Dear design office,

We load and unload test benches and small machining cells, where people work beside the machine all day without a fence. We need a seven-axis collaborative robot arm whose elbow can move round a fixture while the tool stays put. We plan on 200 a year.

It has to carry 5 kg at the tool face and reach 800 mm from shoulder centre to wrist centre. Each joint should turn at least 90° each way, at up to 180°/s. In an emergency stop the payload can pull with 3 g. Repeatability should be within ±0.05 mm. The gripper works inside deep trays, so the tool face may lie no more than 200 mm beyond the wrist's bend. Two people lift the arm onto its stand, so please stay under 30 kg.

The arm works indoors among dust and splashes, to IP54. No cable may hang outside where it can snag. It must notice contact with a person and stop, and must not sink when the power fails.

Our stand has a 250 mm square top, and the foot must sit within it. It takes four M8 screws at 45° on a 195 mm circle and two 6 mm pins across the same circle. Tools fit ISO 9409-1-50-4-M6. At the tool we need two four-pole M8 sockets with 24 V, 1 A in total, and a button for guiding by hand.

Our control box supplies 48 V, 400 W on average. Its two cables end in rectangular connectors of size 3A: one has two power poles and earth, the other five poles for bus, logic supply and a switched safety supply.

The maker has turning, milling, sheet metal, welding and printing in house. Its suppliers do castings, forgings, extrusions, mouldings, springs, electronics, gears, bearings and finishing.

Kind regards

## Design

**What the joints must hold**

Stretched out level, the tool face lies 400 + 400 + 175 = 975 mm from the shoulder axis. The payload alone gives 5 × 9.81 × 0.975 = 48 N m there. The links beyond the shoulder weigh about 16 kg, with their centre some 0.48 m out by estimate. They add 16.1 × 9.81 × 0.48 = 76 N m, so J2 holds about 124 N m. In a stop, 150 N at the tool adds 146 N m to those 76: 222 N m.

At the elbow the payload gives 28 N m. The 7.5 kg beyond it adds at most 29 N m. At the wrist the sum is about 11 N m.

**Seven axes on one centre line**

Roll and pitch joints alternate. Each pitch joint carries the next link on a cheek at one side, and the link swings back so that its roll axis meets the pitch axis. The elbow can then circle the line from shoulder to wrist while the tool stands still.

| Choice | Taken | Weighed against | Why that loses |
|---|---|---|---|
| Pitch joint | one cheek | fork | the second cheek covers the opening through which the drive is screwed in and serviced |
| Gear | strain wave, 100:1 | planetary with 3' of play | 0.00087 × 975 = 0.85 mm at the tool |
| Drives | four sizes | the shoulder's size throughout | bought drive parts weigh 7 × 3.19 = 22.3 kg instead of 12.0 kg |
| Links | hollow castings | milled from solid | no cutter reaches into a closed cheek, so each would need a seam and a lid |
| Wiring | through hollow joints | slip rings | half a turn each way can be taken by twist |

**One joint layout, four sizes**

The flexspline stands still and the circular spline is the output, so the motor turns 101 times per turn of the link. At 180°/s that is 30 × 101 = 3,030 rpm. The four large motors are rated at 3,100.

| Joint | Holds / in a stop, N m | Gear size | Rated / peak, N m | Motor × 101 | Brake × 101 |
|---|---|---|---|---|---|
| J1 | acceleration only | 32 | 137 / 300 | 242 | 252 |
| J2 | 124 / 222 | 32 | 137 / 300 | 242 | 252 |
| J3, J4 | 57 / 115 | 25 | 67 / 157 | 141 | 121 |
| J5, J6 | 11 / 29 | 17 | 24 / 54 | 50 | 40 |
| J7 | off-centre loads | 14 | 7.8 / 28 | 25 | 20 |

One size down fails from J2 to J6: 67 N m at J2, 24 at J4, 7.8 at J6. The motor column is before gear losses.

A crossed roller bearing carries each link from one side. At J2, twelve M5 screws on Ø100 clamp the output. At 7 kN each and a friction of 0.15 they hold 12 × 7,000 × 0.15 × 0.05 = 630 N m, against a peak of 300.

The brakes are spring-applied, so they close when the supply fails. One reader sees a ring on the motor and another on the output. At 19 bits, one count at J2 is 0.012 mm at the tool. Phase currents and the difference between the two rings reveal contact, without torque sensors.

**A short wrist**

J7's drive is 96.7 mm long from the collar to the top of its cable anchor. With 39 mm of tool end in front and 39 mm behind for J6's drive, which crosses it, the tool face comes to 175 mm.

**Thin castings with stiff corners**

The links have 3.7 mm walls, with 1.5 mm of stock on machined faces. The sharpest bending is where a cheek meets the bulb that houses the next drive. There the cheek's inner wall runs on as two wings, 7 mm thick in the upper arm and 5 mm in the forearm, with the cables passing between them.

The shoulder's cover opening follows from the drive's screws. Their heads reach Ø140.5, and the ledge leaves Ø140.8.

**Pieces and processes at 200 a year**

| Pieces | Material | Process | What it asks of the shape |
|---|---|---|---|
| Base, shoulder, upper arm, elbow, forearm, wrist bracket, wrist head | A356, T6 | sand casting, milling, paint | mouths through which the cores stand and the sand leaves |
| Shoulder and elbow covers, forearm and wrist caps | PC-ABS | injection moulding | draft; screws act on steel straps inside |
| Wrist cover, upper arm cap | PA12 | powder printing | shallow, so they take little room in a build; the cap's claws need no slides |
| Tool end, rings, flanges, tubes, motor housings, end caps, hubs, encoder carriers | 6061-T6 | turning, drilling, some milling | round sections |
| Motor shafts | 42CrMo4 | turning, grinding | stock on the seats |
| Heat bridges | 6061-T6 | milling | one profile |
| Cable anchors, base floor | 5052-H32 | laser, bending | one thickness |
| Cover straps | DC01, zinc plated | laser, bending, tapping | one bend |
| Connector plate; gasket | stainless 304; foam | laser | flat |
| Drive boards, tool board | FR4 | etched, assembled | all sockets on one side |

Gears, bearings, motors, brakes, encoders, seals and connectors are bought.

**Keeping dust and splashes out**

A face lip seal closes each turning seam. Its free lip stands 0.6 mm beyond the 0.6 mm gap. The gap strays by 0.45 mm at most, so 0.15 mm of contact remains. Sponge strips seal covers and floor, and O-rings the tool end.

**Cables that twist**

400 W at 48 V is 8.3 A on average. Two power cores and a five-core loom run from board to board through the tubes of J1 to J6; through J7 only four cores of the loom go on to the tool. The bore is 15 mm up to J4, because the five-pole plug measures 14 × 5 mm, with a diagonal of 14.9. Beyond J4 a fused outlet feeds thinner cores, and the bore is 10 mm. The cables that twist are tied where they leave one drive and where they reach the next board, so no pull or twist reaches a plug. At J7 the loom makes a loose lap under the tool board.

On J1 and J2, which draw up to 30 A, an aluminium bridge leads the board's heat to the motor housing.

**Building and servicing**

Each motor is built on the bench. The output flange, circular spline and bearing are screwed to the driven link, the motor goes on, then encoders and board. The link with its drive slides into the link before it and is screwed from behind; at J6 the wrist head slides over the drive on the bracket instead. Covers go on last, so boards and plugs stay within reach. J1 is reached from below, so the arm must leave its stand for that.

**Check against the brief**

- 5 kg with the 3 g stop: within rated and peak torque by estimate; to be tested. J2 holds 124 of its rated 137 N m; the thicker corner and the hard stops must fit into the 13 left, or it needs a larger gear. If the links saw 3 g as well, J2, and J1 in a level swing, would need 3 × 76 + 146 = 374 N m against 300, and J3 and J4 3 × 29 + 150 × 0.575 = 173 N m against 157, so stops with arm or forearm stretched out must be gentler. A gentler stop runs on further towards people, so there the controller must also hold J1 to J4 to 90°/s, a limit that isn't in the model yet. From half the speed, a quarter of the braking stops the arm within the same angle: J2 then needs 124 + (374 − 124) / 4 = 187 N m, J1 374 / 4 = 94, and J3 and J4 57 + (173 − 57) / 4 = 86, which leaves room for the rotors' own inertia.
- 800 mm reach: met, 400 + 400.
- 90° each way: met; J2 has the least, 105°.
- 180°/s: met on J5 to J7, with motors rated at 4,000 rpm or more. Not shown on J1 to J4: their 2% to spare must cover voltage drop and motor tolerance, to be worked out before release; they may need faster windings. Missed with arm or forearm stretched out, where these four may turn at only 90°/s. This stays open: J1 to J4 need larger gears and motors, unless you can work with 90°/s there.
- ±0.05 mm: to be tested.
- Tool face within 200 mm: met, 175 mm.
- Under 30 kg: to be weighed. My design figure is 24 kg, but the links now add up to about 27 kg, without the thicker corner and the hard stops that are still to come. Those, and any larger gears and motors, must add less than 3 kg, to be summed before casting.
- IP54, contact stop, holding without power, 400 W average: to be tested. ISO 10218-1 as a rule lets no single fault disable a contact stop, but each joint has one reader and one processor: a second channel must be worked out.
- No outside cables: met, all run inside the links and joints.
- Stand: met, with a foot of Ø220, and four 9 mm holes for M8 screws at 45° and two 6 mm pin holes on Ø195. The connector levers reach 134 mm from the axis, 9 mm past the stand's edge.
- Tool face, tool sockets, button and box connectors: met, with four M6 on Ø50, pilot Ø63 and recess Ø31.5; two four-pole M8 sockets; one push button; two size 3A housings, one with two poles and earth, one with five poles. Whether the tool board gives its 1 A at 24 V when the arm is warm is to be tested.

**Weak spots that I accept or must still cure**

- The upper arm's corner sees an estimated 52 MPa at rated torque, where A356-T6 endures about 60. It needs a strain-gauge test. A crack would drop the arm beside people, and 60 / 52 = 1.15 is too little for a sand casting: before the patterns are cut, wings and wall there must thicken until the estimate is 30 MPa at most, half of those 60, at some cost in weight. The model still has the thinner wings and wall.
- There are no hard stops. The controller alone keeps the cables from being overtwisted. If it fails, a torn loom can short the logic supply to the brakes and hold them open in a stop. So no arm may be sold until each joint has a hard stop that catches the loaded, outstretched arm at full speed while the motor still pushes with its peak torque; the roll joints lose a few degrees of their half turn to it.
- Three fits of each motor end cap must be gauged to 0.01 mm, because the wave generator has no coupling to forgive an offset.

design.py (build123d, millimetres) builds the pieces and their assembly, and ends with product, the parts list, where each made piece names the folder of its shop programs. Its other words: bodies: what moves as one, the first standing still; joins: how the copies of a body hold; joints: a tree, each at 0 in the pose drawn; couples: gears, screws, belts and cables; cables: drawn only; order: each copy with the way it comes from, and how far; show: about six seconds of the product at work; stands: false if it is held, hung or bolted down; mounted: what a wall, door or bench holds; yearly: how many are made in a year; spec: the ratings, loads, sizes and flows of such a product; drives: what moves each axis; tools: tool points with their payload; unit: two parts of one bought reducer or screw. Part 1 of 4:

FILE: design.py
import functools
import math
from types import SimpleNamespace as Sizes

from build123d import *


# ---------------------------------------------------------------- Axes
# Each link is drawn with the arm upright: z along the link, y along its pitch axis, the cheeks toward -y, but the bracket's toward +y.
SHOULDER_HEIGHT, ARM_LENGTH, TOOL_LENGTH = 310, 400, 175
POSE = (-42, -19.5, -7.5, 63.5, -81, 77, 12)
LIMITS = (180, 105, 180, 115, 180, 110, 180)
SPEED, RATIO, PAYLOAD = 180, 100, 5
ROLL_SEAM = 257  # J3 and J5, from the pitch axis before them

# ---------------------------------------------------------------- Castings and covers
WALL = 3.7
STOCK = 1.5  # on faces that are machined
PRINT = 20  # how far a core stands out of its mouth
SEAM, SEAM_EDGE, BASE_EDGE, EDGE_RUN = 0.6, 0.6, 1.5, 1.5  # the gap between links that turn on each other, the chamfers beside it, and their run-out
RELIEF_WIDTH, RELIEF_DEPTH = 6, 1  # the sunk band beside the seams of J3 and J5
LIP_WIDTH, LIP_DEPTH, LIP_LAND = 3, 2.4, 1.5  # the groove of a seam's lip seal, and the metal on each side of it
LIP_PRELOAD = 0.6  # how far the free lip stands beyond the gap, which strays by 0.45 each way at most
GAP = 0.3  # round a cover
COVER_WALL, SKIRT_WALL, LEDGE, LEDGE_T = 2.5, 3, 1.8, 2.5  # a round cover's skirt seals on the ledge in its mouth
CORD, SQUEEZE, GROOVE_WIDTH = 1.5, 0.3, 2.1  # O-rings
SLIP, SLIDE, TIGHT = 0.05, 0.01, 0.01  # on the diameter: play of a pilot and of the rear motor bearing, and the oversize of a bearing seat or a pilot that centres the gear
CLOSE, PRESS, SEAT_PLAY = 0.02, 0.04, 0.14  # and the play of an encoder ring, the oversize of a press fit, a drive's play in its link
LEAD_IN = 0.5  # chamfer of bores and spigots
EDGE_BREAK = 0.3  # of cut edges that a hand meets
CLEARANCE = {2.5: 2.9, 3: 3.4, 4: 4.5, 5: 5.5, 8: 9}
HEAD = {2.5: 4.5, 3: 5.5, 4: 7, 5: 8.5}  # ISO 4762
KEY = {2.5: 2, 3: 2.5, 4: 3, 5: 4}
PITCH = {2.5: 0.45, 3: 0.5, 4: 0.7, 5: 0.8, 6: 1, 8: 1}
COVER_M, COVER_SCREW, COVER_SINK = 2.5, 6, 5
LUG_D, LUG_GRIP, EYE_GRIP = 10, 3, 5  # bosses behind the cover screws, and behind the eyes for hose clips
STRAP_WIDTH, STRAP_T, STRAP_TIP, STRAP_FOOT, STRAP_NOTCH = 8, 2, 4, 9.5, 1.5  # a bent steel strap reaches from a cover to each of its side screws
STRAP_HOLE, STRAP_BOSS_D, TAPPING, TAPPING_HOLE = 5, 5.3, (2.9, 9.5), 2.3  # its foot is screwed to a boss in the cover, so far inside the strap
DRAFT, RIB_DRAFT, RIB_T, SKIRT_BAND = 1, 0.6, 1.1, 1.5  # of the mouldings and their ribs, a rib's thickness at its tip, and the straight foot of a skirt
COVER_FILLET, GATE_FLAT = COVER_WALL / 2, 0.4  # inside a moulded round cover, and the depth of the flat on its skirt that keeps the gate's vestige off the link
CAP_EDGE, PLATE_PLAY, DOWEL_PLAY, DOWEL_TIGHT, SEAL_TIGHT = 4, 0.5, 0.1, 0.03, 0.2
STRIP_WIDTH, STRIP_T, STRIP_FITTED, STRIP_SUNK = 2, 3, 2, 0.25  # the sponge under each cover, and how far it is drawn into it
STOP_D, STOP_T, STOP_DROP, STOP_INSET, STOP_RIB, PEG_D = 12, 4, 3, 5.5, 6, 3  # a round cover stops on two pads by two ribs, and a peg in one pad keys it
STUD_M, STUD_LENGTH, STUD_BALL, STUD_DROP, STUD_PAD = 4, 6, 6, 7, (12, 7)  # the ball studs that the upper arm cap snaps on
CLAW_BARB, CLAW_T, CLAW_SLIT = 0.7, 1.7, 1  # and its claws

# hull: rows of z, y0, y1, half width, fullness at y0, fullness at y1
# band, wall: radius about the pitch axis, its y, flare;  ledge: radius, centre y, centre z, tilt, flare, angle at which its flanks leave the circle
# bulb cap: rows of drop, inset of the round side, inset of the straight side;  lugs, eyes: radius, level, angles
# hatch: the rim round the opening in a bulb's underside: on the round side, on the straight one, and the radius between them
# wings: their thickness, and x, z of the free edge;  studs: on the ledge, from its centre;  straps: from each lug along the axis to the cover
SHOULDER = Sizes(
    hull=[(-153.5, -80, 80, 80, 2, 2), (-146, -80, 80, 80, 2, 2), (-136, -86, 86, 86, 2, 2), (-125, -92, 94, 92, 2, 2.3), (-112, -94, 99, 94, 2, 3),
          (-92, -94, 102, 94, 2, 3.7), (-20, -94, 103, 94, 2, 3.8), (40, -94, 98, 94, 2, 4), (95, -94, 88, 94, 2, 4)],
    band=(87, 27, 10), wall=(78, 0, 17), taper=0.5, twist=0, ledge=(80, 0, -102, 5, 45, -20), corner=14,
    drum=[(75, -46), (75.6, -45), (76, -22), (77.4, 2)], foot=-152, foot_r=80, foot_face=-138,
    seam=-58, drum_r=75, cover_d=144.4, cover_foot=79, lugs=(69.5, 7, (0, 180)), straps=(73, 73))
ELBOW = Sizes(
    hull=[(-144, -64, 64, 64, 2, 2), (-135, -64, 64, 64, 2, 2), (-125, -68, 68, 68, 2, 2), (-114, -72, 73, 72, 2, 2.2), (-100, -74, 79, 74, 2, 2.8),
          (-78, -77, 84, 77, 2, 3.6), (-30, -79, 87, 79, 2, 3.9), (30, -80, 85, 80, 2, 4), (80, -80, 78, 80, 2, 4)],
    band=(71, 28, 10), wall=(62, 2, 18), taper=1.5, twist=0, ledge=(61, 0, -102, 2, 45, -20), corner=12,
    drum=[(60, -40), (60.5, -39), (60.7, -20), (61.4, 4)], foot=ROLL_SEAM + SEAM - ARM_LENGTH, foot_r=64, foot_face=-124,
    seam=-48, drum_r=60, cover_d=118.4, cover_foot=67, lugs=(56.5, 6, (0, 180)), straps=(62, 62))
UPPER_ARM = Sizes(
    hull=[(-90, -103, 80, 128, 2.5, 2), (0, -111.5, 80, 130, 2.5, 2), (80, -108.5, 81, 114, 2.5, 2), (150, -99, 82, 86, 2.5, 2), (190, -86, 81, 81, 2.1, 2),
          (215, -76, 76, 76, 2, 2), (236, -66, 67, 66, 2, 2), (248, -64, 64, 64, 2, 2), (ROLL_SEAM + STOCK, -64, 64, 64, 2, 2)],
    band=(79, -81, 22), wall=(76, -63, 10), taper=8, twist=0.07, ledge=(70, 0, 139, 10, 20, 11), corner=10,
    neck_r=64, boss_r=SHOULDER.drum_r, boss=SHOULDER.seam - SEAM, boss_face=-65,
    cap=[(7, 2.5, -5.5), (17, 12, -3)], eyes=(65, 215, (90, 210, 330)), studs=[(0, 53), (44, -36), (-44, -36)],
    hatch=(10, 2.2, 40), wings=(7, [(44, 95), (20, 125), (20, 145), (48, 200)]))
FOREARM = Sizes(
    hull=[(-80, -92, 80, 114, 2.5, 2), (0, -100.5, 80, 114, 2.5, 2), (80, -100, 80, 102, 2.5, 2), (150, -94, 80, 85, 2.4, 2), (190, -86, 81, 82, 2.1, 2),
          (215, -81, 81, 81, 2, 2), (235, -72, 73, 73, 2, 2), (248, -65, 65, 65, 2, 2), (ROLL_SEAM + STOCK, -64, 64, 64, 2, 2)],
    band=(70, -78, 26), wall=(63, -53, 15), taper=7, twist=0.07, ledge=(70, 0, 165, 7, 18, 23), corner=10,
    neck_r=64, boss_r=ELBOW.drum_r, boss=ELBOW.seam - SEAM, boss_face=-55,
    cap=[(7, 2.5, -2.15), (25, 22, 0)], lugs=(61, 221, (90, 210, 330)), straps=(-53, -62, -62),
    hatch=(5, 2.2, 18), wings=(5, [(42, 135), (22, 155), (22, 170), (50, 210)]))
WRIST = Sizes(
    hood=[(0, -69, 80, 63, 2.7, 5), (8, -69, 80, 63, 2.7, 5), (40, -67, 76, 60, 2.3, 4), (60, -64, 70, 57.5, 2.1, 3), (80, -61, 64, 55, 2, 2.5), (105, -57, 58, 52, 2, 2)],
    hull=[(5, -48.5, 58, 52, 2, 3), (25, -48.5, 63, 55, 2, 3), (45, -48.5, 64, 55, 2, 2.6), (62, -48.5, 57, 53, 2, 2.2), (80, -48.5, 50.5, 50, 2, 2),
          (100, -48.5, 48.5, 48.5, 2, 2), (123.5, -48.5, 48.5, 48.5, 2, 2)],
    rim=[(62, -75), (62, -30), (61, 5), (54, 42), (36, 73), (10, 92), (-25, 98), (-80, 98)], rim_r=7, blends=(12, 6),  # y, z of the hood's edge
    cap=[(46, -75), (44, -30), (40, 0), (36, 24), (26, 50), (9, 67), (-20, 74), (-80, 75)],  # and of the cap's
    seam=70, neck_r=53.5, nose=122, nose_r=48.5, nose_bore=90, lugs=(53.5, 50, (0, 180)), straps=(-90, -90),
    marks=(3, 102), pips=(2, 20, 15))  # on both sides: zero marks on the nose (diameter, z) and pips on the cap (diameter, y, z)
BRACKET = Sizes(
    hull=[(-144, -64, 64, 64, 2, 2), (-135, -65, 66, 65, 2, 2), (-121, -72, 79, 72, 2, 2.2), (-100, -75, 97, 75, 2, 2.7), (-70, -74, 108, 78, 2, 3.1),
          (-20, -70, 111, 80, 2, 3.4), (30, -70, 108, 82, 2, 3.8), (70, -70, 102, 82, 2, 4)],
    band=(62, 90, 18), wall=(57, 73, 17), taper=0.5, twist=0.06, ledge=(67, 0, -104, 0, 32, 10), corner=12,
    foot=ELBOW.foot, foot_r=64, foot_face=-128, boss_r=WRIST.neck_r, boss=WRIST.seam + SEAM, boss_face=79,
    cover_d=100.4, cover_foot=96, posts=(39, {90: 97, 210: 100, 330: 100}), oblong=(76, 30, 115), badge=(54, 14, 0.6),
    wings=(5, [(22, -130), (22, -105), (45, -70)]))

BASE_D, BASE_TOP, BASE_FILLET = 160, 146, 6
FLANGE_D, FLANGE_T, FLANGE_EDGE = 220, 16, 3
BOLT_CIRCLE, BOLT_SINK, BOLT_SINK_DEPTH, PIN_D = 195, 15, 7, 6
PAD_WIDTH, PAD_HEIGHT = 20, 1
POCKET_RADII, POCKET_DEPTH, POCKETS = (86, 106), 11, [(90, 56), (270, 56), *[(middle, 12) for middle in (22.5, 157.5, 202.5, 337.5)]]  # middle and span
FLOOR_D, FLOOR_T, FLOOR_SEAT, FLOOR_BORE, FLOOR_SEAL_D, FLOOR_GROOVE, FLOOR_CIRCLE, FLOOR_HOLE_DEPTH = 167, 1.5, 4.5, 144, 150, 2.5, 160, 9
BASE_EYES = (70, 102, (90, 210, 330))
BOSS_FACE, BOSS_FLANK, BOSS_TOP, BOSS_EDGE, BOSS_BLEND = -88, 20, 99, 5, 4
PANEL_Z, PANEL_SIZE, PANEL_R, PANEL_T, PANEL_DEPTH = 56, (88, 74), 11, 2, 5
GASKET_T, GASKET_FITTED, SPACER_D, WINDOW_SIZE, WINDOW_R, FRAME_T = 1.5, 1, 5, (68, 56), 6, 6
PANEL_SCREWS = [(0, 32.5), (0, -32.5), (39, 20), (39, -20), (-39, 20), (-39, -20)]
SOCKETS, SOCKET_CUTOUT, SOCKET_HOLES = [(-18, 9), (18, -9)], 21, [(0, 15), (0, -15)]  # Han 3A bulkhead housings
SOCKET_FLANGE, SOCKET_BODY, SOCKET_PIVOT, SOCKET_BACK = (28, 40, 3), (25, 24), (3, 13), 8
EARTH_AT, EARTH_M, EARTH_LENGTH = (-18, -21), 8, 10
RING_D, RING_SPIGOT, RING_WALL, RING_DEPTH = 158, 153, 2, 4

# Tool end, along J7 from the wrist centre. The face is ISO 9409-1-50-4-M6.
COLLAR_Z, HOUSING_Z, PLATE_Z, PILOT_Z = 126, 138, 163, 168
COLLAR_FACE, COLLAR_HOLLOW, COLLAR_BOSS, TOOL_BORE = 136, 76, 142, 66
TOOL_D, TOOL_FOOT, TOOL_FLAT, FLUTE_D = 86, 3, 41.8, 6
TOOL_M, TOOL_SCREWS, FLUTE_CIRCLE, PLATE_CIRCLE = 2.5, 8, 90, 76
ISO_PILOT, ISO_RECESS, ISO_DEPTH, ISO_CIRCLE, ISO_M, ISO_PIN, ISO_HOLE_DEPTH, ISO_PIN_DEPTH = 63, 31.5, 6, 50, 6, 6, 9, 7
FACE_HOLE_CIRCLE, FACE_HOLE_D, FACE_HOLE_DEPTH = 40, 2.5, 4  # three small holes round the recess
PORT_Z, PORT_M, PORT_SEAT_D, PORT_SEAT_R, PORT_ANGLES = 154, 8, 11, 41, (45, 135, 270)  # two sockets and the button
TOOL_BOARD_D, TOOL_BOARD_CIRCLE, TOOL_PILLAR = 65, 58, 8
TOOL_PLUG_R, PORT_TURNS = 22.5, (6.5, -6.5, -6.5)  # the lead of each port turns back to its socket with this radius, to the left or the right
TOOL_LANE, TOOL_SLOT, TOOL_TIE, TOOL_INLET = -10, (-9, 14, 6), 2, 11.5  # y of the loom on the board, and x of its slot (length, width), tie and socket
TOOL_SPIGOT, TOOL_DOWEL_CIRCLE, TOOL_DOWEL_ANGLE, TOOL_DOWEL_OUT = 4, 80, 225, 2.5
BOARD_T = 1.6

# ---------------------------------------------------------------- Drives
# A drive is drawn from the face of the link that it turns, with z running into the link that houses it.
# bearings and seals: outside diameter, width;  wave: outside, bore, sheet, newtons;  tube: outside, bore;  rings: motor and output encoder
# hub: of the output ring, in the guide bearing;  lead_slot: in the motor housing, for the motor's plug to pass: radius, length, width
# core, loom: diameters of a power core and of the control loom;  notch: in the board's rim, for a lead;  torque, amps, rpm: the motor's rating
# sockets: kind, x, y and angle on the board;  tie_y: where the incoming cables are tied to it;  grams: of the bought parts
# anchor: width of its bar, width of its tab, and y of the tab's face, which leaves the plugs their way through the tube;  coil: the brake's watts while it opens
LARGE = dict(family="large", shaft=25, bore=20, nose=24, land=28, flats=22.5, ring_seat=23, tube=(18, 15), bearing=(37, 7), bearing_name="6805", inner_ring=28.8,
             hub=20, guide=(27, 4), guide_name="6704", nose_seal=(32, 4), land_seal=(35, 4), wave=(36.6, 31, 0.4, 60),
             m=3, brake_d=66, disc_t=3, pcd=58, back=5, rings=(44, 28), dowel=4, dowel_length=10, lip=2, pillar_af=5.5,
             board_d=86, board_hole=20, notch=10, lead_slot=(37, 14, 6.5), lead_r=38.5, core=2.4, loom=3.5, tie_y=32, anchor=(10, 10, -6), coil=12,
             sockets=dict(power_in=("XT30PW", -18, 12, 0), control_in=("PH5 side", 18, 19, 0), power_out=("XT30U", -8, -27, 0), control_out=("PH5", 8, -27, 0),
                          motor=("MR30", 38, 0, 90), brake=("GH2", -33, 0, 90), reader=("SH6", -30, 14, 90), thermistor=("SH2", 33.5, -14.5, 0),
                          wrist_out=("Nano-Fit 2", -8, -35, 0)))
SMALL = dict(family="small", shaft=17, bore=13, nose=16, land=20, flats=15, ring_seat=15.5, tube=(12, 10), bearing=(26, 5), bearing_name="6803", inner_ring=19.9,
             hub=15, guide=(21, 4), guide_name="6702", nose_seal=(22, 3), land_seal=(26, 4), wave=(25.6, 21.4, 0.3, 40),
             m=2.5, brake_d=47, disc_t=2, pcd=40, back=4, rings=(32, 20), dowel=3, dowel_length=8, lip=1.5, pillar_af=5,
             board_d=54, board_hole=13, notch=7.5, lead_slot=(21.1, 10, 9.2), lead_r=24.7, core=1.6, loom=3, tie_y=19.5, anchor=(6, 7.5, -3.5), coil=6,
             sockets=dict(power_in=("Nano-Fit side", -11, 5, 0), control_in=("GH5 side", 11, 12, 0), power_out=("Nano-Fit 2", -6, -20, 0), control_out=("GH5", 5, -20, 0),
                          motor=("Nano-Fit 3", 21.5, 0, 90), brake=("GH2", -18.5, -1.5, 90), reader=("SH6", -17.3, 7.5, 90), thermistor=("SH2", 14.3, -17.5, 0)))
PILLAR, SHORT_PILLAR, PILLAR_STUD, BOARD_SCREW, HUB_HEIGHT, PILOT = 10, 6, 5, 6, 5, 2
SHOULDER_T, BOSS_WALL, AIR_GAP, FLEX_WALL, MESH, RACE_SEAL, TEETH, POLES = 1.5, 2.5, 0.6, 0.6, 0.2, 2.5, 12, 14
WAVE_HEIGHT, CAP_SPIGOT, WINDING_ROOM, SLOT_CORNER = 1.4, (1.2, 1.5), 1, 1.6
HAT_SPIGOT, DIAPHRAGM_ROOM = (1.5, 1.2), 1  # the flexspline's pilot in the outer ring: wall, height
TUBE_LAND, TUBE_HEAD = 0.5, (2, 1.5)  # the cable tube's press seat and its head: so much over its diameter, and the head's height
RING_T, RING_GAP, SENSOR_T, CARRIER_T, CARRIER_RIM, SET_SCREW = 4.5, 0.5, 0.5, 2, 3.5, (2.5, 4)  # the encoders;  their set screws get 0.05 N m and threadlocker
ANCHOR_T, ANCHOR_TAB, ANCHOR_HEAD = 1.5, 6.5, 1.5  # the tab ends in a head, so high and so much wider on each side, that the tie bears on
BRIDGE_WIDTH, BRIDGE_POST, BRIDGE_LAND, BRIDGE_ARM, BRIDGE_BEND = 18, (41, 49, 36), (19, 33), (3, 4), 6  # the heat bridge: x, x and height of its post, x and x of its land, thicknesses
BRIDGE_SCREWS, BRIDGE_SCREW = [(45, 5), (45, -5)], 40
BRIDGE_GAP, GAP_PAD = 2.7, 2  # from its land to the board;  transistors and shunts stand 1.2 high, and squeeze the pad by a quarter
TIE_SIZE, TIE_HEAD, TIE_HOLE, TIE_REACH = (2.5, 1), (3.6, 4, 4.5), 2.9, 3


def drive(**sizes):
    """The sizes of a drive, with the levels along its axis that follow from them."""
    d = Sizes(**sizes)
    d.spline_end = d.flange_t + d.spline_t
    d.inner_end = d.spline_end + d.inner_t
    d.outer_end = d.inner_end + d.lip
    d.cap_z = d.outer_end + d.hat_t
    d.housing_z = d.cap_z + d.cap_t
    d.seat_z = d.housing_z + d.housing_t
    d.stack_z = d.housing_z + d.overhang + 1
    d.back_z = d.stack_z + d.stack + d.overhang + 1
    d.brake_z = d.back_z + d.back
    d.boss_end = d.back_z + d.bearing[1] + WAVE_HEIGHT + SHOULDER_T
    d.brake_end = d.brake_z + d.brake_t
    d.ring_z = d.brake_end + RING_GAP
    d.shaft_end = d.ring_z + RING_T
    d.reader_z = d.brake_end + SHORT_PILLAR
    d.carrier_z = d.reader_z + BOARD_T + SHORT_PILLAR
    d.board_z = d.carrier_z + CARRIER_T + SHORT_PILLAR
    d.board_top = d.board_z + BOARD_T
    d.tube_end = d.board_top
    d.anchor_z = d.board_top + PILLAR
    d.front_bearing_z = d.housing_z - d.bearing[1]
    d.nose_z = d.front_bearing_z - 1 - d.land_seal[1]
    d.shaft_z = d.flange_t - d.nose_seal[1] + 0.5
    d.flange_d, d.housing_d, d.boss_d, d.hat_bore = d.spline_d + 4, d.stator + 5, d.bearing[0] + 2 * BOSS_WALL, d.race_d + 2
    d.mount_t, d.mount_bore = 2 * d.out_m, d.out_pcd - 3 * d.out_m
    d.out_head, d.tie_head, d.brake_head = d.out_screw - d.mount_t + 1, d.seat_z - d.m - 0.2, d.back_z + d.brake_screw
    d.brake_lead_r, d.reader_r, d.notch_r = d.pcd / 2 + 1.5, d.rings[0] / 2 + 2, d.board_d / 2 - d.notch / 4
    d.guide_ring, d.tab_y, d.bridged = d.hub + 2, d.anchor[2], d.size == 32  # only the largest drive's board needs a heat bridge
    d.cam_z, d.tie_z, d.carrier_side = d.flange_t + 1, d.anchor_z - ANCHOR_TAB + ANCHOR_HEAD + TIE_SIZE[0] / 2, d.pcd / 4 + CARRIER_RIM
    return d


# Full joint speed takes 3030 rpm. The size 32 gear bears 333 N m; its drive stops at 30 A, which gives 300.
D32 = drive(size=32, rated=137, peak=300, ring_d=142, ring_pcd=132, ring_m=5, ring_n=12, ring_screw=30, race_d=114, spline_d=110, pitch_d=81.3,
            out_pcd=100, out_m=5, out_n=12, out_screw=35, flange_t=5, spline_t=14, inner_t=17, hat_t=3.5, cap_t=2.5, housing_t=5.5, seat_t=7, tie_screw=12,
            stator=100, stack=15, overhang=6, rim=2.5, gap_d=75, rotor_bore=62, hub_holes=(12, 9), torque=2.4, amps=19, rpm=3100, brake_t=21, brake=2.5, brake_screw=25,
            grams=Sizes(spline=440, flex=160, cam=290, inner=590, outer=690, stator=505, rotor=177, brake=340), **LARGE)
D25 = drive(size=25, rated=67, peak=157, ring_d=110, ring_pcd=102, ring_m=4, ring_n=8, ring_screw=25, race_d=88, spline_d=85, pitch_d=63.5,
            out_pcd=77, out_m=4, out_n=8, out_screw=30, flange_t=5, spline_t=10, inner_t=15, hat_t=3, cap_t=2.5, housing_t=5, seat_t=6, tie_screw=12,
            stator=85, stack=13, overhang=5.5, rim=2.2, gap_d=63, rotor_bore=51, hub_holes=(8, 12), torque=1.4, amps=12, rpm=3100, brake_t=16, brake=1.2, brake_screw=20,
            grams=Sizes(spline=185, flex=85, cam=125, inner=310, outer=370, stator=332, rotor=120, brake=240), **LARGE)
D17 = drive(size=17, rated=24, peak=54, ring_d=80, ring_pcd=74, ring_m=3, ring_n=8, ring_screw=20, race_d=63, spline_d=60, pitch_d=43.2,
            out_pcd=53, out_m=3, out_n=8, out_screw=25, flange_t=4, spline_t=6.5, inner_t=14, hat_t=2.5, cap_t=2, housing_t=4.5, seat_t=5, tie_screw=10,
            stator=60, stack=10, overhang=4.5, rim=1.8, gap_d=43, rotor_bore=33, hub_holes=None, torque=0.5, amps=5.5, rpm=4000, brake_t=16, brake=0.4, brake_screw=20,
            grams=Sizes(spline=65, flex=40, cam=35, inner=160, outer=175, stator=138, rotor=54, brake=120), **SMALL)
D14 = drive(size=14, rated=7.8, peak=28, ring_d=70, ring_pcd=64, ring_m=3, ring_n=4, ring_screw=20, race_d=53, spline_d=50, pitch_d=35.6,
            out_pcd=44, out_m=3, out_n=6, out_screw=20, flange_t=4, spline_t=6, inner_t=12, hat_t=2.5, cap_t=2, housing_t=4.5, seat_t=5, tie_screw=10,
            stator=50, stack=8, overhang=4, rim=1.6, gap_d=35, rotor_bore=26, hub_holes=None, torque=0.25, amps=3.4, rpm=5000, brake_t=12, brake=0.2, brake_screw=16,
            grams=Sizes(spline=42, flex=30, cam=16, inner=100, outer=135, stator=83, rotor=24, brake=85), **SMALL)
DRIVES = (D32, D32, D25, D25, D17, D17, D14)
BRAKE_START, PILLAR_START, SET_SCREW_ANGLES = 30, 90, (90, 30)  # of the motor ring, on a flat, and of the output ring
NOTCH_ANGLES = dict(motor=27, brake=180, reader=148, thermistor=325)
SEAM_RADII = (RING_D / 2, SHOULDER.drum_r, ELBOW.foot_r, ELBOW.drum_r, BRACKET.foot_r, WRIST.neck_r, WRIST.nose_r)

# Board sockets with their keyed plugs in. size: width, depth, height;  holes: x, y, diameter, with the pins first. A side socket's cable leaves toward +y.
PLUGS = {
    "XT30PW": Sizes(size=(10.2, 23, 5.2), holes=[(2.5, -10, 1.9), (-2.5, -10, 1.9), (5.5, 0, 1), (-5.5, 0, 1)], sold="XT30PW, 2 poles, 15 A, 30 A at peak", grams=2),
    "XT30U": Sizes(size=(10.2, 5.2, 15), holes=[(-2.5, 0, 2.7), (2.5, 0, 2.7)], sold="XT30U, 2 poles, 15 A, 30 A at peak", grams=1.5),
    "MR30": Sizes(size=(12, 5.2, 15), holes=[(-3.5, 0, 1.9), (0, 0, 1.9), (3.5, 0, 1.9)], sold="MR30, 3 poles, 15 A, 30 A at peak", grams=2),
    "Nano-Fit side": Sizes(size=(6, 17.5, 5.5), holes=[(-1.25, -8.5, 1.2), (1.25, -8.5, 1.2), (-1.25, -1.32, 1.7), (1.25, -1.32, 1.7)], sold="Nano-Fit, side entry, 2 poles, 8 A", grams=0.8),
    "Nano-Fit 2": Sizes(size=(6, 6.4, 15.6), holes=[(-1.25, 1.45, 1.2), (1.25, 1.45, 1.2), (0, 0.11, 1.3)], sold="Nano-Fit, 2 poles, 8 A", grams=0.8),
    "Nano-Fit 3": Sizes(size=(8.5, 6.4, 15.6), holes=[(-2.5, 1.45, 1.2), (0, 1.45, 1.2), (2.5, 1.45, 1.2), (-1.25, 0.11, 1.3)], sold="Nano-Fit, 3 poles, 8 A", grams=1.1),
    "PH5 side": Sizes(size=(14, 9.6, 5.5), holes=[], sold="JST PH, side entry, 5 poles, 2 A", grams=0.8),
    "PH5": Sizes(size=(14, 5, 8.6), holes=[], sold="JST PH, 5 poles, 2 A", grams=0.8),
    "GH5 side": Sizes(size=(9.5, 7.2, 4.4), holes=[], sold="JST GH, side entry, 5 poles, 1 A", grams=0.4),
    "GH4 side": Sizes(size=(8.3, 7.2, 4.4), holes=[], sold="JST GH, side entry, 4 poles, 1 A", grams=0.3),
    "GH5": Sizes(size=(9.5, 4.3, 7.3), holes=[], sold="JST GH, 5 poles, 1 A", grams=0.4),
    "GH2": Sizes(size=(5.8, 4.3, 7.3), holes=[], sold="JST GH, 2 poles, 1 A", grams=0.2),
    "SH4 side": Sizes(size=(6, 6.3, 3), holes=[], sold="JST SH, side entry, 4 poles, 1 A, plug 5 x 2.8 without side lugs", grams=0.2),
    "SH6": Sizes(size=(8, 3, 6.3), holes=[], sold="JST SH, 6 poles, 1 A", grams=0.2),
    "SH2": Sizes(size=(4, 3, 6.3), holes=[], sold="JST SH, 2 poles, 1 A", grams=0.1)}
RIBBON_T, TOOL_LEAD_D, PORT_LEAD_D, EARTH_D, ENTRY = 1, 2.5, 2, 2.5, 2.2  # a cable enters a side socket so far above the board


def facing(y, way):
    """A plane across a pitch axis that looks along +y or -y."""
    return Plane((0, y, 0), x_dir=(1, 0, 0), z_dir=(0, way, 0))


def downward(z):
    """A plane across a roll axis that looks toward the base."""
    return Plane((0, 0, z), x_dir=(1, 0, 0), z_dir=(0, 0, -1))


# Where each drive lies: in the link that it turns, and in the link that houses it
MOUNTS = (downward(SHOULDER.foot_face), facing(UPPER_ARM.boss_face, 1), downward(ELBOW.foot_face), facing(FOREARM.boss_face, 1),
          downward(BRACKET.foot_face), facing(BRACKET.boss_face, -1), downward(COLLAR_FACE))
SEATS = (downward(SHOULDER_HEIGHT + SHOULDER.foot_face), MOUNTS[1], downward(ARM_LENGTH + ELBOW.foot_face), MOUNTS[3],
         downward(ARM_LENGTH + BRACKET.foot_face), MOUNTS[5], MOUNTS[6])
SKIRTS = (SHOULDER.foot_face - SHOULDER.foot, UPPER_ARM.boss - UPPER_ARM.boss_face, ELBOW.foot_face - ELBOW.foot, FOREARM.boss - FOREARM.boss_face,
          BRACKET.foot_face - BRACKET.foot, BRACKET.boss_face - BRACKET.boss, COLLAR_FACE - COLLAR_Z)  # the level of each seam in its drive
FRAMES = [Location()]
for number, rise in enumerate((SHOULDER_HEIGHT, 0, ARM_LENGTH, 0, ARM_LENGTH, 0, 0)):
    FRAMES.append(FRAMES[-1] * Pos(0, 0, rise) * (Rot(0, POSE[number], 0) if number % 2 else Rot(0, 0, POSE[number])))

UP = (Align.CENTER, Align.CENTER, Align.MIN)
DOWN = (Align.CENTER, Align.CENTER, Align.MAX)


# ---------------------------------------------------------------- Sketches and plain bodies
def tan(degrees):
    return math.tan(math.radians(degrees))


def polar(radius, degrees):
    return radius * math.cos(math.radians(degrees)), radius * math.sin(math.radians(degrees))


def circle_of(diameter, count, start=0):
    return [polar(diameter / 2, start + 360 * k / count) for k in range(count)]


def holes_of(d):
    """A drive's hole circles. The dowels stand at 0 degrees, between two screws."""
    return Sizes(out=circle_of(d.out_pcd, d.out_n, 180 / d.out_n), out_dowel=circle_of(d.out_pcd, 1), ring=circle_of(d.ring_pcd, d.ring_n, 180 / d.ring_n),
                 ring_dowel=circle_of(d.ring_pcd, 1), tie=circle_of(d.ring_pcd - 1, 2, 90), brake=circle_of(d.pcd, 3, BRAKE_START), pillar=circle_of(d.pcd, 3, PILLAR_START))


def chamfered(corners):
    """Corners (radius, z), or (radius, z, chamfer), as the points of an outline."""
    points = []
    for before, corner, after in zip(corners[-1:] + corners[:-1], corners, corners[1:] + corners[:1]):
        if len(corner) == 2:
            points.append(corner)
            continue
        for other in (before, after):
            share = corner[2] / math.dist(corner[:2], other[:2])
            points.append(tuple(a + (b - a) * share for a, b in zip(corner[:2], other[:2])))
    return points


def profile(corners):
    """The half section of a round piece, to revolve about z."""
    with BuildSketch(Plane.XZ) as sketch:
        with BuildLine():
            Polyline(chamfered(list(corners)), close=True)
        make_face()
    return sketch.sketch


def turned(corners, plane=Plane.XY):
    with BuildPart() as body:
        revolve(profile(corners), Axis.Z)
    return plane * body.part


def sleeve(inner, outer, z0, z1, plane=Plane.XY):
    return turned([(inner, z0), (outer, z0), (outer, z1), (inner, z1)], plane)


def rods(diameter, z0, z1, spots=((0, 0),), plane=Plane.XY):
    """Cylinders from z0 to z1 over a plane: holes, bosses, core prints."""
    with BuildPart() as body:
        with Locations(*[(x, y, min(z0, z1)) for x, y in spots]):
            Cylinder(diameter / 2, abs(z1 - z0), align=UP)
    return [plane * solid for solid in body.part.solids()]


def spokes(lugs, about=Plane.XY):
    """A plane at each cover screw that looks outward, on the face where the cover's strap bears; its x runs along the axis."""
    radius, level, angles = lugs
    return [Plane(about.from_local_coords((*polar(radius, a), level)), x_dir=about.z_dir, z_dir=about.from_local_coords(polar(1, a)) - about.origin) for a in angles]


ABOUT_Y = facing(0, 1)


# ---------------------------------------------------------------- Sculpted bodies
def eased(rows, count):
    """Rows at even steps of the first column, on curves through the given rows that never overshoot them."""
    steps = [b[0] - a[0] for a, b in zip(rows, rows[1:])]
    rates = [[(v - u) / h for u, v in zip(a, b)] for a, b, h in zip(rows, rows[1:], steps)]
    slopes = [rates[0], *([2 * p * q / (p + q) if p * q > 0 else 0 for p, q in zip(a, b)] for a, b in zip(rates, rates[1:])), rates[-1]]
    out = []
    for i in range(count):
        s, k = i * sum(steps) / (count - 1), 0
        while k < len(steps) - 1 and s > steps[k]:
            s, k = s - steps[k], k + 1
        t, h = s / steps[k], steps[k]
        out.append([(1 + 2 * t) * (1 - t) ** 2 * a + t * (1 - t) ** 2 * h * p + t * t * (3 - 2 * t) * b + t * t * (t - 1) * h * q
                    for a, b, p, q in zip(rows[k], rows[k + 1], slopes[k], slopes[k + 1])])
    return out


def section(z, y0, y1, half, full0, full1):
    """Points round the link's axis, y0 to y1 deep and twice half wide. Fullness 2 is an ellipse, 4 a rounded square."""
    points = []
    for across, along in circle_of(2, 24, -90):
        depth, full = (y1, full1) if along > 0 else (-y0, full0)
        reach = (abs(across) ** full + abs(along) ** full) ** (-1 / full)
        points.append(Vector(half * across * reach, depth * along * reach, z))
    return points


def hull(rows, inset=0):
    """The smooth body from which a link is cut, or the one that lies a wall's thickness inside it."""
    rings, faces = [section(*row) for row in eased(rows, 44)], []
    for below, ring, above in zip(rings[:1] + rings, rings, rings[1:] + rings[-1:]):
        normals = [(after - before).cross(b - a).normalized() for before, after, a, b in zip(ring[-1:] + ring, ring[1:] + ring[:1], below, above)]
        points = [p - Vector(n.X, n.Y) * inset / (1 - n.Z ** 2) for p, n in zip(ring, normals)]
        faces.append(Face(Wire([Edge.make_spline(points, periodic=True, parameters=list(range(len(points) + 1)))])))
    with BuildPart() as body:
        loft(faces)
    return body.part


def band(s, inset=0):
    """The bevelled flank of a link: round about the pitch axis, then running along the link. It narrows toward the outer face."""
    (radius, y, flare), way = s.band, math.copysign(1, s.ledge[2])
    length = max(abs(row[0]) for row in s.hull) + 2
    with BuildPart() as body:
        for inward in (min(way * (side - y) for row in s.hull for side in row[1:3]) - 2, 185):
            r, taper = radius + inward * tan(flare) - inset * math.hypot(1, tan(flare)), s.taper - s.twist * inward
            x, z = polar(r, taper)
            end = x - (length - z) * tan(taper)
            with BuildSketch(Plane.XZ.offset(-y - way * inward)):
                with BuildLine():
                    ThreePointArc((x, way * z), (0, -way * r), (-x, way * z))
                    Polyline((-x, way * z), (-end, way * length), (end, way * length), (x, way * z))
                make_face()
        loft(ruled=True)
    return body.part


def notch(s, inset=0):
    """All that the L-shaped cut for the next link leaves: a wall round the pitch axis and a round ledge, with one bevel along both."""
    (radius, wall_y, wall_flare), (ledge_r, ledge_y, ledge_z, tilt, ledge_flare, leave) = s.wall, s.ledge
    way, across = -math.copysign(1, ledge_z), Vector(1, 0, 0)
    into_wall, up, centre = Vector(0, way, 0), Vector(0, 0, way), Vector(0, ledge_y, ledge_z)
    mix = lambda a, b, degrees: a * polar(1, degrees)[0] + b * polar(1, degrees)[1]
    other = lambda p: Vector(-p.X, p.Y, p.Z)
    outward, into_ledge = mix(-into_wall, -up, tilt), mix(-up, into_wall, tilt)
    flank, down = mix(across, -up, s.taper), mix(-up, -across, s.taper)
    spoke, onward = mix(across, -outward, leave), mix(outward, across, leave)
    root = (wall_y - ledge_y) / outward.Y  # where wall and ledge would meet, along the ledge
    wall_run = (abs((centre + outward * root).Z) - s.corner + radius * flank.dot(up)) / -down.dot(up)
    ledge_run = (ledge_r * spoke.dot(outward) - root - s.corner) / onward.dot(outward)
    rims, faces = [], []
    for depth in (inset, 150):
        small, big = (size + depth * tan(flare) - inset * math.hypot(1, tan(flare)) for size, flare in ((radius, wall_flare), (ledge_r, ledge_flare)))
        hub, middle = Vector(0, wall_y, 0) + into_wall * depth, centre + into_ledge * depth
        side, edge = hub + flank * small, middle + spoke * big
        start, end = side + down * wall_run, edge - onward * ledge_run
        pull = 0.39 * (end - start).length
        bend = [start, start + down * pull, end - onward * pull, end]
        wall = [Edge.make_three_point_arc(side, hub + up * small, other(side)), Edge.make_line(side, start), Edge.make_line(other(side), other(start))]
        ledge = [Edge.make_three_point_arc(edge, middle + outward * big, other(edge)), Edge.make_line(edge, end), Edge.make_line(other(edge), other(end))]
        corner = [Edge.make_bezier(*bend), Edge.make_bezier(*map(other, bend))]
        faces += [Face(Wire([*wall, Edge.make_line(start, other(start))])), Face(Wire([*ledge, Edge.make_line(end, other(end))])), Face.make_surface_from_curves(*corner)]
        rims.append(wall + ledge + corner)
    return Solid(Shell(faces + [Face.make_surface_from_curves(near, far) for near, far in zip(*rims)])).fix()


def sculpted(s, inset=0):
    with BuildPart() as body:
        add(hull(s.hull, inset))
        add(band(s, inset), mode=Mode.INTERSECT)
        add(notch(s, 1.1 * inset), mode=Mode.INTERSECT)
    return body.part


def ledge_plane(s):
    """The sloping underside of a bulb, looking at the pitch axis."""
    _, y, z, tilt, _, _ = s.ledge
    return Plane((0, y, z), x_dir=(-1, 0, 0), z_dir=(0, *polar(1, tilt - 90)))


def ledge_outline(s, drop, round_inset, straight_inset, corner=7):
    """The D of a bulb's underside: round, with two flanks that run to a straight side along the cheek."""
    radius, y, _, tilt, _, leave = s.ledge
    x, v = polar(radius - round_inset, -leave)
    straight = (s.wall[1] - y) / polar(1, tilt)[0] + s.corner + straight_inset
    end = x - (v - straight) * tan(leave)
    with BuildSketch(ledge_plane(s).offset(drop)) as sketch:
        with BuildLine():
            ThreePointArc((x, v), (0, radius - round_inset), (-x, v))
            Polyline((-x, v), (-end, straight), (end, straight), (x, v))
        make_face()
        fillet(sketch.vertices().group_by(Axis.Y)[0], corner)
    return sketch.sketch


# ---------------------------------------------------------------- What the links have for their drives
def seat_ring(joint, reach):
    """As cast: the ring that a drive's housing is screwed to, and its web out to the wall."""
    d = DRIVES[joint]
    bore, rim, front, back = d.housing_d / 2 - STOCK, d.ring_d / 2, d.seat_z - STOCK, d.seat_z + d.seat_t + STOCK
    web = [(reach, front), (reach, front + WALL + 0.5), (rim + 3, front + WALL + 0.5), (rim - 1, back)] if reach > rim + 5 else [(reach, front), (reach, back)]
    return turned([(bore, front), *web, (bore, back)], SEATS[joint])


def seat_cuts(joint):
    """Machined: the way in for the bearing, both faces of the ring, its bore, the screw holes and the dowel hole."""
    d = DRIVES[joint]
    bore, rim, back = d.housing_d / 2, d.ring_d / 2 + 0.5, d.seat_z + d.seat_t
    return [turned([(0, 0), (rim, 0), (rim, d.seat_z), (bore, d.seat_z, LEAD_IN), (bore, back), (rim, back), (rim, back + 4), (0, back + 4)], SEATS[joint]),
            *rods(CLEARANCE[d.ring_m], d.seat_z - 1, back + 1, holes_of(d).ring, SEATS[joint]),
            *rods(d.dowel - DOWEL_TIGHT, d.seat_z - 1, back + 1, holes_of(d).ring_dowel, SEATS[joint])]


def mount_ring(joint, reach, skirt):
    """As cast: the ring that a drive's output is screwed to, its web, and the metal from which the skirt is cored."""
    d = DRIVES[joint]
    bore, rim = d.mount_bore / 2, d.out_pcd / 2 + 1.5 * d.out_m
    return turned([(bore, -d.mount_t), (rim, -d.mount_t), (rim + 3, -2), (reach, -2), (reach, skirt), (bore, skirt)], MOUNTS[joint])


def mount_mouth(joint, radius, skirt):
    """The core's way out through a skirt, which thickens toward the seam for the seal's groove."""
    d = DRIVES[joint]
    inside, bore, land = radius - WALL - 0.5, d.mount_bore / 2 + 0.5, lip_groove(joint)[0] - LIP_LAND
    wall = [(inside, 2), (inside, skirt - 6), (land, skirt - 3)] if skirt > 10 else [(land, 2)]
    return turned([(0, -d.mount_t - 1), (bore, -d.mount_t - 1), (bore, 2), *wall, (land, skirt + PRINT), (0, skirt + PRINT)], MOUNTS[joint])


def lip_groove(joint):
    """Inner and outer radius of the groove in the seam of the link that a drive turns."""
    outer = SEAM_RADII[joint] - RELIEF_DEPTH * (joint in (2, 4)) - LIP_LAND
    return outer - LIP_WIDTH, outer


def mount_cuts(joint):
    """Machined: the recess that centres the output flange, the tapped holes, the dowel hole and the groove for the seam's seal."""
    d = DRIVES[joint]
    rim = d.flange_d / 2
    return [turned([(0, 0), (rim, 0), (rim, 2 - LEAD_IN), (rim + LEAD_IN + 0.1, 2.1), (0, 2.1)], MOUNTS[joint]),
            sleeve(*lip_groove(joint), SKIRTS[joint] - LIP_DEPTH, SKIRTS[joint] + 1, MOUNTS[joint]),
            *rods(d.out_m, -d.mount_t - 0.5, 1, holes_of(d).out, MOUNTS[joint]),
            *rods(d.dowel - DOWEL_TIGHT, -d.mount_t - 0.5, 1, holes_of(d).out_dowel, MOUNTS[joint])]


def mouth(radius, plane, bore=None, depth=6):
    """The core's way out through an end that looks along the plane's normal: the rim that it leaves, and its print."""
    return sleeve(0, radius + 3, -depth, STOCK + 1, plane), rods(2 * (bore or radius - WALL - 0.5), -depth - 1, PRINT, plane=plane)


def faced(radius, plane, edge=SEAM_EDGE):
    """The stock on an end that looks along the plane's normal, and the chamfer of its edge."""
    bevel = [(radius + EDGE_RUN, 0), (radius + EDGE_RUN, -edge - EDGE_RUN), (radius - edge, 0)] if edge else []
    return turned([(0, 0), (0, STOCK + 1), (radius + 3, STOCK + 1), (radius + 3, 0), *bevel], plane)


def relief(radius, plane):
    """The sunk band on an end that looks along the plane's normal, and the chamfer of its edge."""
    return [sleeve(radius - RELIEF_DEPTH, radius + 10, -RELIEF_WIDTH, STOCK + 1, plane), faced(radius - RELIEF_DEPTH, plane)]


def lug_bosses(planes):  # the chamfer leads a cover's strap in
    return [turned([(0, 0), (LUG_D / 2, 0, 1), (LUG_D / 2, 22), (0, 22)], plane) for plane in planes]


def lug_holes(planes, bore=CLEARANCE[COVER_M], grip=LUG_GRIP):
    hole, sink = bore / 2, COVER_SINK / 2
    return [turned([(0, -0.5), (hole, -0.5), (hole, grip), (sink, grip), (sink, 25), (0, 25)], plane) for plane in planes]


def eye_holes(eyes):
    """Tapped holes for the clips of the user's hoses."""
    return lug_holes(spokes(eyes), COVER_M, EYE_GRIP)


def cover_collar(s):
    """As cast: the short tube that takes a round cover's skirt, and the ledge at its foot."""
    return sleeve(s.cover_d / 2 - LEDGE - STOCK - 1, s.cover_d / 2 + 2.5, s.cover_foot - LEDGE_T, 130, ABOUT_Y)


def cover_mouth(s):
    bore, ledge, top = s.cover_d / 2 - STOCK, s.cover_foot + STOCK, max(row[2] for row in s.hull) + PRINT
    return turned([(0, ledge - 5), (bore - LEDGE, ledge - 5), (bore - LEDGE, ledge), (bore, ledge), (bore, top), (0, top)], ABOUT_Y)


def cover_stops(s):
    return circle_of(s.cover_d - 2 * STOP_INSET, 2, 90)


def casting(skin, room, cuts):
    """A link: its skin, less the room that the core takes, less what is machined."""
    with BuildPart() as link:
        add(skin)
        add(room, mode=Mode.SUBTRACT)
        for cut in cuts:
            add(cut, mode=Mode.SUBTRACT)
    return link.part


def cored(hollow, ribs, mouths):
    with BuildPart() as room:
        add(hollow)
        for rib in ribs:
            add(rib, mode=Mode.SUBTRACT)
        for opening in mouths:
            add(opening)
    return room.part

# ---------------------------------------------------------------- Base
PANEL = Plane((0, BOSS_FACE + PANEL_DEPTH, PANEL_Z), x_dir=(1, 0, 0), z_dir=(0, -1, 0))  # the face under the gasket
BOLTS, PINS = circle_of(BOLT_CIRCLE, 4, 45), circle_of(BOLT_CIRCLE, 2)
FLOOR_SCREWS = circle_of(FLOOR_CIRCLE, 4, 45)
PAD_ANGLES = (0, 45, 135, 180, 225, 315)


def boss_plan(inset, face):
    """The barrel, and the connector boss whose flanks leave it at a tangent."""
    r = BASE_D / 2 - inset
    x, y = polar(r, -BOSS_FLANK)
    half = x - (y - face) * tan(BOSS_FLANK)
    with BuildSketch() as plan:
        with BuildLine():
            ThreePointArc((x, y), (0, r), (-x, y))
            Polyline((-x, y), (-half, face), (half, face), (x, y))
        make_face()
        fillet(plan.vertices().group_by(Axis.Y)[0], BOSS_EDGE)
    return plan.sketch


def base_blank():
    """The skin, the room and the core prints."""
    r = BASE_D / 2
    with BuildPart() as skin:
        extrude(boss_plan(0, BOSS_FACE), BOSS_TOP)
        fillet(skin.edges().group_by(Axis.Z)[-1], FLANGE_EDGE)
        add(rods(FLANGE_D, -STOCK, FLANGE_T))
        fillet(skin.edges(Select.NEW), BASE_FILLET)
        fillet(skin.edges().filter_by_position(Axis.Z, FLANGE_T - 0.1, FLANGE_T + 0.1).sort_by(SortBy.LENGTH)[-1], FLANGE_EDGE)
        add(rods(BASE_D, 0, BASE_TOP + STOCK))
        on_barrel = skin.edges().filter_by(lambda e: abs(math.hypot((e @ 0.5).X, (e @ 0.5).Y) - r) < 0.01 and (e @ 0.5).Y < 0)
        fillet(on_barrel.filter_by_position(Axis.Z, BOSS_TOP - FLANGE_EDGE, BOSS_TOP + 1), BOSS_BLEND)
    inside, floor = r - WALL, FLOOR_BORE / 2
    with BuildPart() as hollow:
        revolve(profile([(0, 2 * FLOOR_SEAT), (floor + 0.5, 2 * FLOOR_SEAT), (inside, FLANGE_T), (inside, BASE_TOP - 8), (inside - 2, BASE_TOP - 5), (0, BASE_TOP - 5)]), Axis.Z)
        extrude(Pos(0, 0, FLANGE_T + 4) * boss_plan(WALL + 0.5, BOSS_FACE + PANEL_DEPTH + FRAME_T), BOSS_TOP - FLANGE_T - 8)
    with BuildPart() as window:
        with BuildSketch(PANEL.offset(-FRAME_T - 1)):
            RectangleRounded(*WINDOW_SIZE, WINDOW_R)
        extrude(amount=FRAME_T + 1 + PANEL_DEPTH + PRINT)
    prints = [*rods(2 * floor, -PRINT, FLANGE_T), *rods(RING_SPIGOT - 2 * STOCK, BASE_TOP - 9, BASE_TOP + PRINT), window.part]
    return skin.part, cored(hollow.part, [seat_ring(0, r - 1), lug_bosses(spokes(BASE_EYES))], prints), prints


def make_base():
    skin, room, _ = base_blank()
    with BuildPart() as base:
        add(casting(skin, room, [faced(FLANGE_D / 2, downward(0), 0), faced(BASE_D / 2, Plane.XY.offset(BASE_TOP), BASE_EDGE), seat_cuts(0), eye_holes(BASE_EYES),
                                 rods(RING_SPIGOT, BASE_TOP - 10, BASE_TOP + 1), rods(FLOOR_D + 2 * PLATE_PLAY, -1, FLOOR_SEAT),
                                 sleeve((FLOOR_SEAL_D - FLOOR_GROOVE) / 2, (FLOOR_SEAL_D + FLOOR_GROOVE) / 2, 0, FLOOR_SEAT + STRIP_FITTED),
                                 rods(3, 0, FLOOR_SEAT + FLOOR_HOLE_DEPTH, FLOOR_SCREWS)]))
        with BuildSketch():  # it stands on six pads
            Circle(FLANGE_D / 2 + 1)
            for angle in PAD_ANGLES:
                Rectangle(FLANGE_D / 2 + 2, PAD_WIDTH, rotation=angle, align=(Align.MIN, Align.CENTER), mode=Mode.SUBTRACT)
        extrude(amount=PAD_HEIGHT, mode=Mode.SUBTRACT)
        with BuildSketch():  # pockets between the pads
            for middle, span in POCKETS:
                SlotArc(Edge.make_circle(sum(POCKET_RADII) / 2, start_angle=middle - span / 2, end_angle=middle + span / 2), POCKET_RADII[1] - POCKET_RADII[0])
        extrude(amount=POCKET_DEPTH, mode=Mode.SUBTRACT)
        add(rods(CLEARANCE[8], -1, FLANGE_T, BOLTS) + rods(PIN_D, -1, FLANGE_T + 1, PINS), mode=Mode.SUBTRACT)
        add(rods(BOLT_SINK, FLANGE_T - BOLT_SINK_DEPTH, BOSS_TOP, BOLTS), mode=Mode.SUBTRACT)
        with BuildSketch(PANEL):
            RectangleRounded(*PANEL_SIZE, PANEL_R)
        extrude(amount=PANEL_DEPTH + 1, mode=Mode.SUBTRACT)
        add(rods(3, -FRAME_T - 0.5, 1, PANEL_SCREWS, PANEL), mode=Mode.SUBTRACT)
    return base.part


def make_base_floor():
    with BuildPart() as floor:
        with BuildSketch():
            Circle(FLOOR_D / 2)
            with Locations(*FLOOR_SCREWS):
                Circle(CLEARANCE[3] / 2, mode=Mode.SUBTRACT)
        extrude(amount=FLOOR_T)
    return floor.part


# ---------------------------------------------------------------- Shoulder and elbow: a roll joint turns them, and they house a pitch joint
def drum(s, inset=0):
    outline = [(s.drum_r, s.seam - STOCK), *s.drum]
    if inset:
        outline = [(s.drum_r - inset, s.seam), (s.drum[-2][0] - inset, s.drum[-2][1]), (s.drum[-1][0] - inset, s.drum[-1][1] + 2 * inset)]
    return turned([(0, outline[0][1]), *outline, (0, outline[-1][1])], ABOUT_Y)


def knuckle_blank(s, roll):
    """The skin, the room and the core prints."""
    skirt, d = SKIRTS[roll], DRIVES[roll + 1]
    rim, drum_print = mouth(s.drum_r, facing(s.seam, -1), d.ring_d / 2 + 0.5 - STOCK, MOUNTS[roll + 1].origin.Y + d.seat_z - s.seam - STOCK - 1)
    prints = [mount_mouth(roll, s.foot_r, skirt), *drum_print, cover_mouth(s)]
    ribs = [mount_ring(roll, 120, skirt + 3), seat_ring(roll + 1, s.drum_r - 0.5), rim, cover_collar(s), lug_bosses(spokes(s.lugs, ABOUT_Y))]
    stops = rods(STOP_D, s.cover_foot - STOP_DROP - STOP_T, s.cover_foot - STOP_DROP + STOCK, cover_stops(s), ABOUT_Y)
    return sculpted(s) + drum(s), cored(sculpted(s, WALL) + drum(s, WALL), ribs, prints) - stops, prints


def knuckle(s, roll, edge=SEAM_EDGE):
    skin, room, _ = knuckle_blank(s, roll)
    stop = s.cover_foot - STOP_DROP
    return casting(skin, room, [faced(s.foot_r, downward(s.foot), edge), mount_cuts(roll), faced(s.drum_r, facing(s.seam, -1)), seat_cuts(roll + 1),
                                rods(s.cover_d, s.cover_foot, 130, plane=ABOUT_Y), rods(s.cover_d - 2 * LEDGE, stop, 130, plane=ABOUT_Y),
                                rods(PEG_D, stop - STOP_T - 1, stop + 1, cover_stops(s)[1:], ABOUT_Y), lug_holes(spokes(s.lugs, ABOUT_Y))])


def make_shoulder():
    return knuckle(SHOULDER, 0, BASE_EDGE)


def make_elbow():
    return knuckle(ELBOW, 2)


# ---------------------------------------------------------------- Upper arm and forearm: a pitch joint turns the cheek, and the bulb houses a roll joint
def hatch(s):
    """The opening under a bulb's cap, drawn along the link."""
    with BuildPart() as body:
        extrude(Pos(0, 0, -PRINT) * ledge_outline(s, 0, *s.hatch), PRINT + WALL + 1, dir=(0, 0, 1))
    return body.part


def wings(s):
    """The cheek's inner wall runs on into the bulb, or the bracket's foot, on both sides of the cables' way, and takes the bending of the corner."""
    thick, edge = s.wings
    with BuildPart() as pair:
        with BuildSketch(Plane.XZ.offset(-s.wall[1] - thick / 2 - math.copysign(WALL / 2 + 1, s.wall[1]))):
            Polygon((100, edge[0][1]), (100, edge[-1][1]), *edge[::-1], align=None)
        extrude(amount=thick)
        mirror(about=Plane.YZ)
    return pair.part


def stud_pads(s):
    """Tongues from the hatch's rim, for the cap's ball studs."""
    width, thick = STUD_PAD
    with BuildPart() as pads:
        with BuildSketch(ledge_plane(s)):
            for x, y in s.studs:
                with Locations((x + math.copysign(width, x), y) if x else (x, y + width)):
                    SlotCenterToCenter(2 * width, width, rotation=0 if x else 90)
        extrude(amount=-thick)
    return pads.part


def arm_blank(s, pitch):
    """The skin, the room and the core prints."""
    skirt, snapped = SKIRTS[pitch], s is UPPER_ARM
    rim, neck_print = mouth(s.neck_r, Plane.XY.offset(ROLL_SEAM), s.neck_r - RELIEF_DEPTH - WALL - 0.5, RELIEF_WIDTH + 2)
    prints = [mount_mouth(pitch, s.boss_r, skirt), *neck_print, hatch(s)]
    ribs = [mount_ring(pitch, DRIVES[pitch].out_pcd / 2 + 2.5 * DRIVES[pitch].out_m + 2, skirt), seat_ring(pitch + 1, 100), rim, wings(s),
            lug_bosses(spokes(s.eyes if snapped else s.lugs))]
    room = cored(sculpted(s, WALL), ribs, prints)
    return sculpted(s) + sleeve(0, s.boss_r, 1, skirt + STOCK, MOUNTS[pitch]), room - stud_pads(s) if snapped else room, prints


def arm(s, pitch, *holes):
    skin, room, _ = arm_blank(s, pitch)
    return casting(skin, room, [faced(s.boss_r, facing(s.boss, 1)), mount_cuts(pitch), faced(s.neck_r, Plane.XY.offset(ROLL_SEAM)), seat_cuts(pitch + 1), *holes])


def make_upper_arm():
    s = UPPER_ARM
    return arm(s, 1, relief(s.neck_r, Plane.XY.offset(ROLL_SEAM)), eye_holes(s.eyes), rods(STUD_M, -STUD_PAD[1] - 0.5, 1, s.studs, ledge_plane(s)))


def make_forearm():  # the ledge that its cap seals on is milled
    return arm(FOREARM, 3, lug_holes(spokes(FOREARM.lugs)))


# ---------------------------------------------------------------- Wrist
POSTS = [(*polar(BRACKET.posts[0], angle), level) for angle, level in BRACKET.posts[1].items()]  # one is lower, so that the cover fits one way only
POST_PLANES = [Plane(ABOUT_Y.from_local_coords(post), x_dir=ABOUT_Y.x_dir, z_dir=ABOUT_Y.z_dir) for post in POSTS]
POST_D, POST_HOLE_DEPTH = 9, 8


def bracket_blank():
    """The skin, the room and the core prints."""
    s = BRACKET
    foot, skirt = SKIRTS[4:6]
    prints = [mount_mouth(4, s.foot_r, foot), mount_mouth(5, s.boss_r, skirt), cover_mouth(s)]
    posts = [post for x, y, level in POSTS for post in rods(POST_D, s.boss_face + 1, level + STOCK, [(x, y)], ABOUT_Y)]
    room = cored(sculpted(s, WALL), [mount_ring(4, 120, foot + 3), mount_ring(5, s.boss_r, skirt), cover_collar(s), wings(s)], prints)
    return sculpted(s) + sleeve(0, s.boss_r, skirt - 4, skirt + STOCK, MOUNTS[5]), room - posts, prints


def make_wrist_bracket():
    s = BRACKET
    skin, room, _ = bracket_blank()
    return casting(skin, room, [relief(s.foot_r, downward(s.foot)), mount_cuts(4), faced(s.boss_r, facing(s.boss, -1)), mount_cuts(5),
                                sleeve(s.cover_d / 2 - 5, s.cover_d / 2, s.cover_foot, 130, ABOUT_Y),
                                *[rods(POST_D + 1, 0, 30, plane=post) + rods(COVER_M, -POST_HOLE_DEPTH, 1, plane=post) for post in POST_PLANES]])


@functools.cache
def hood_body(inset=0):
    """A barrel round J6 that runs forward over J7."""
    with BuildPart() as body:
        add(hull(WRIST.hood, inset))
        split(bisect_by=Plane.YZ)
        revolve(body.faces().filter_by(Plane.XY).sort_by(Axis.Z)[0], Axis.Y, 90)
        mirror(about=Plane.YZ)
    return body.part


def set_back(edge, distance, steps=24):
    """A line across the wrist head, moved square to itself toward the cap."""
    line = Edge.make_spline([Vector(*corner) for corner in edge])
    return [tuple(line @ (k / steps) + (line % (k / steps)).rotate(Axis.Z, 90) * distance)[:2] for k in range(steps + 1)]


def behind(edge, shift=0):
    """All on the cap's side of a line across the wrist head, moved back from the line by shift."""
    edge = [(y - shift, z - shift) for y, z in edge]
    with BuildPart() as body:
        with BuildSketch(Plane.YZ.offset(-80)):
            with BuildLine():
                Spline(edge)
                Polyline(edge[-1], (edge[-1][0], edge[0][1]), edge[0])
            make_face()
        extrude(amount=160)
    return body.part


def head_body(inset=0):
    """The hood, and the nose and neck that flow out of it."""
    s = WRIST
    with BuildPart() as body:
        add(hood_body(inset))
        add(behind(s.rim, 1.1 * inset), mode=Mode.INTERSECT)
        fillet(body.faces().filter_by(GeomType.EXTRUSION).edges(), s.rim_r - inset)
        add(hull(s.hull, inset))
        if not inset:
            fillet(body.edges(Select.NEW), s.blends[0])
            add(rods(2 * s.neck_r, 0, s.seam + STOCK, plane=ABOUT_Y))
            fillet(body.edges(Select.NEW), s.blends[1])
    return body.part


HEAD_MARKS = spokes((WRIST.nose_r - 0.5, WRIST.marks[1], (0, 180)))
CUP_FLOOR, CUP_R = 20, DRIVES[5].ring_d / 2 + 2 + WALL  # the J6 seat hangs in a cup, so that the cap's straps pass outside it


def head_blank(rim=WRIST.cap):
    """The skin, the room and the core prints. The core also leaves by the cap's side, beyond the line of the rim, which is milled."""
    s, d = WRIST, DRIVES[5]
    bore, seat, front, back, neck = d.housing_d / 2 - STOCK, d.ring_d / 2 + 1.5, d.seat_z - STOCK, d.seat_z + d.seat_t + STOCK, s.neck_r - WALL - 0.5
    mouth_z = BRACKET.boss_face - s.seam - PRINT
    cup = turned([(0, mouth_z), (s.neck_r + 20, mouth_z), (s.neck_r + 20, CUP_FLOOR + WALL + 0.7), (CUP_R, CUP_FLOOR + WALL + 0.7), (CUP_R - 0.5, back), (0, back)], SEATS[5])
    neck_print = turned([(0, mouth_z), (neck, mouth_z), (neck, CUP_FLOOR), (seat + 0.5, CUP_FLOOR), (seat, front), (bore, front), (bore, back + 1), (0, back + 1)], SEATS[5])
    nose_rim, nose_print = mouth(s.nose_r - 1, Plane.XY.offset(s.nose))
    prints = [neck_print, *nose_print, behind(rim)]
    room = cored(head_body(WALL) + behind(rim), [cup, seat_ring(6, 70), nose_rim, lug_bosses(spokes(s.lugs, ABOUT_Y))], prints[:2])
    return head_body(), room, prints


def make_wrist_head():
    s = WRIST
    skin, room, _ = head_blank()
    return casting(skin, room, [faced(s.neck_r, facing(s.seam, 1)), seat_cuts(5), faced(s.nose_r, Plane.XY.offset(s.nose)), seat_cuts(6),
                                rods(s.nose_bore, s.nose - RING_DEPTH - 1, s.nose + 1), lug_holes(spokes(s.lugs, ABOUT_Y)),
                                [mark for plane in HEAD_MARKS for mark in rods(s.marks[0], 0, 8, plane=plane)]])


# ---------------------------------------------------------------- Covers
def strap_places(s, about=Plane.XY):
    """The length and the place of each strap. Its x runs from the side screw toward the cover, and z outward from its inner face."""
    return [(abs(length), plane.location * Pos(0, 0, -STRAP_T) * Rot(0, 0, 180 * (length < 0))) for plane, length in zip(spokes(s.lugs, about), s.straps)]
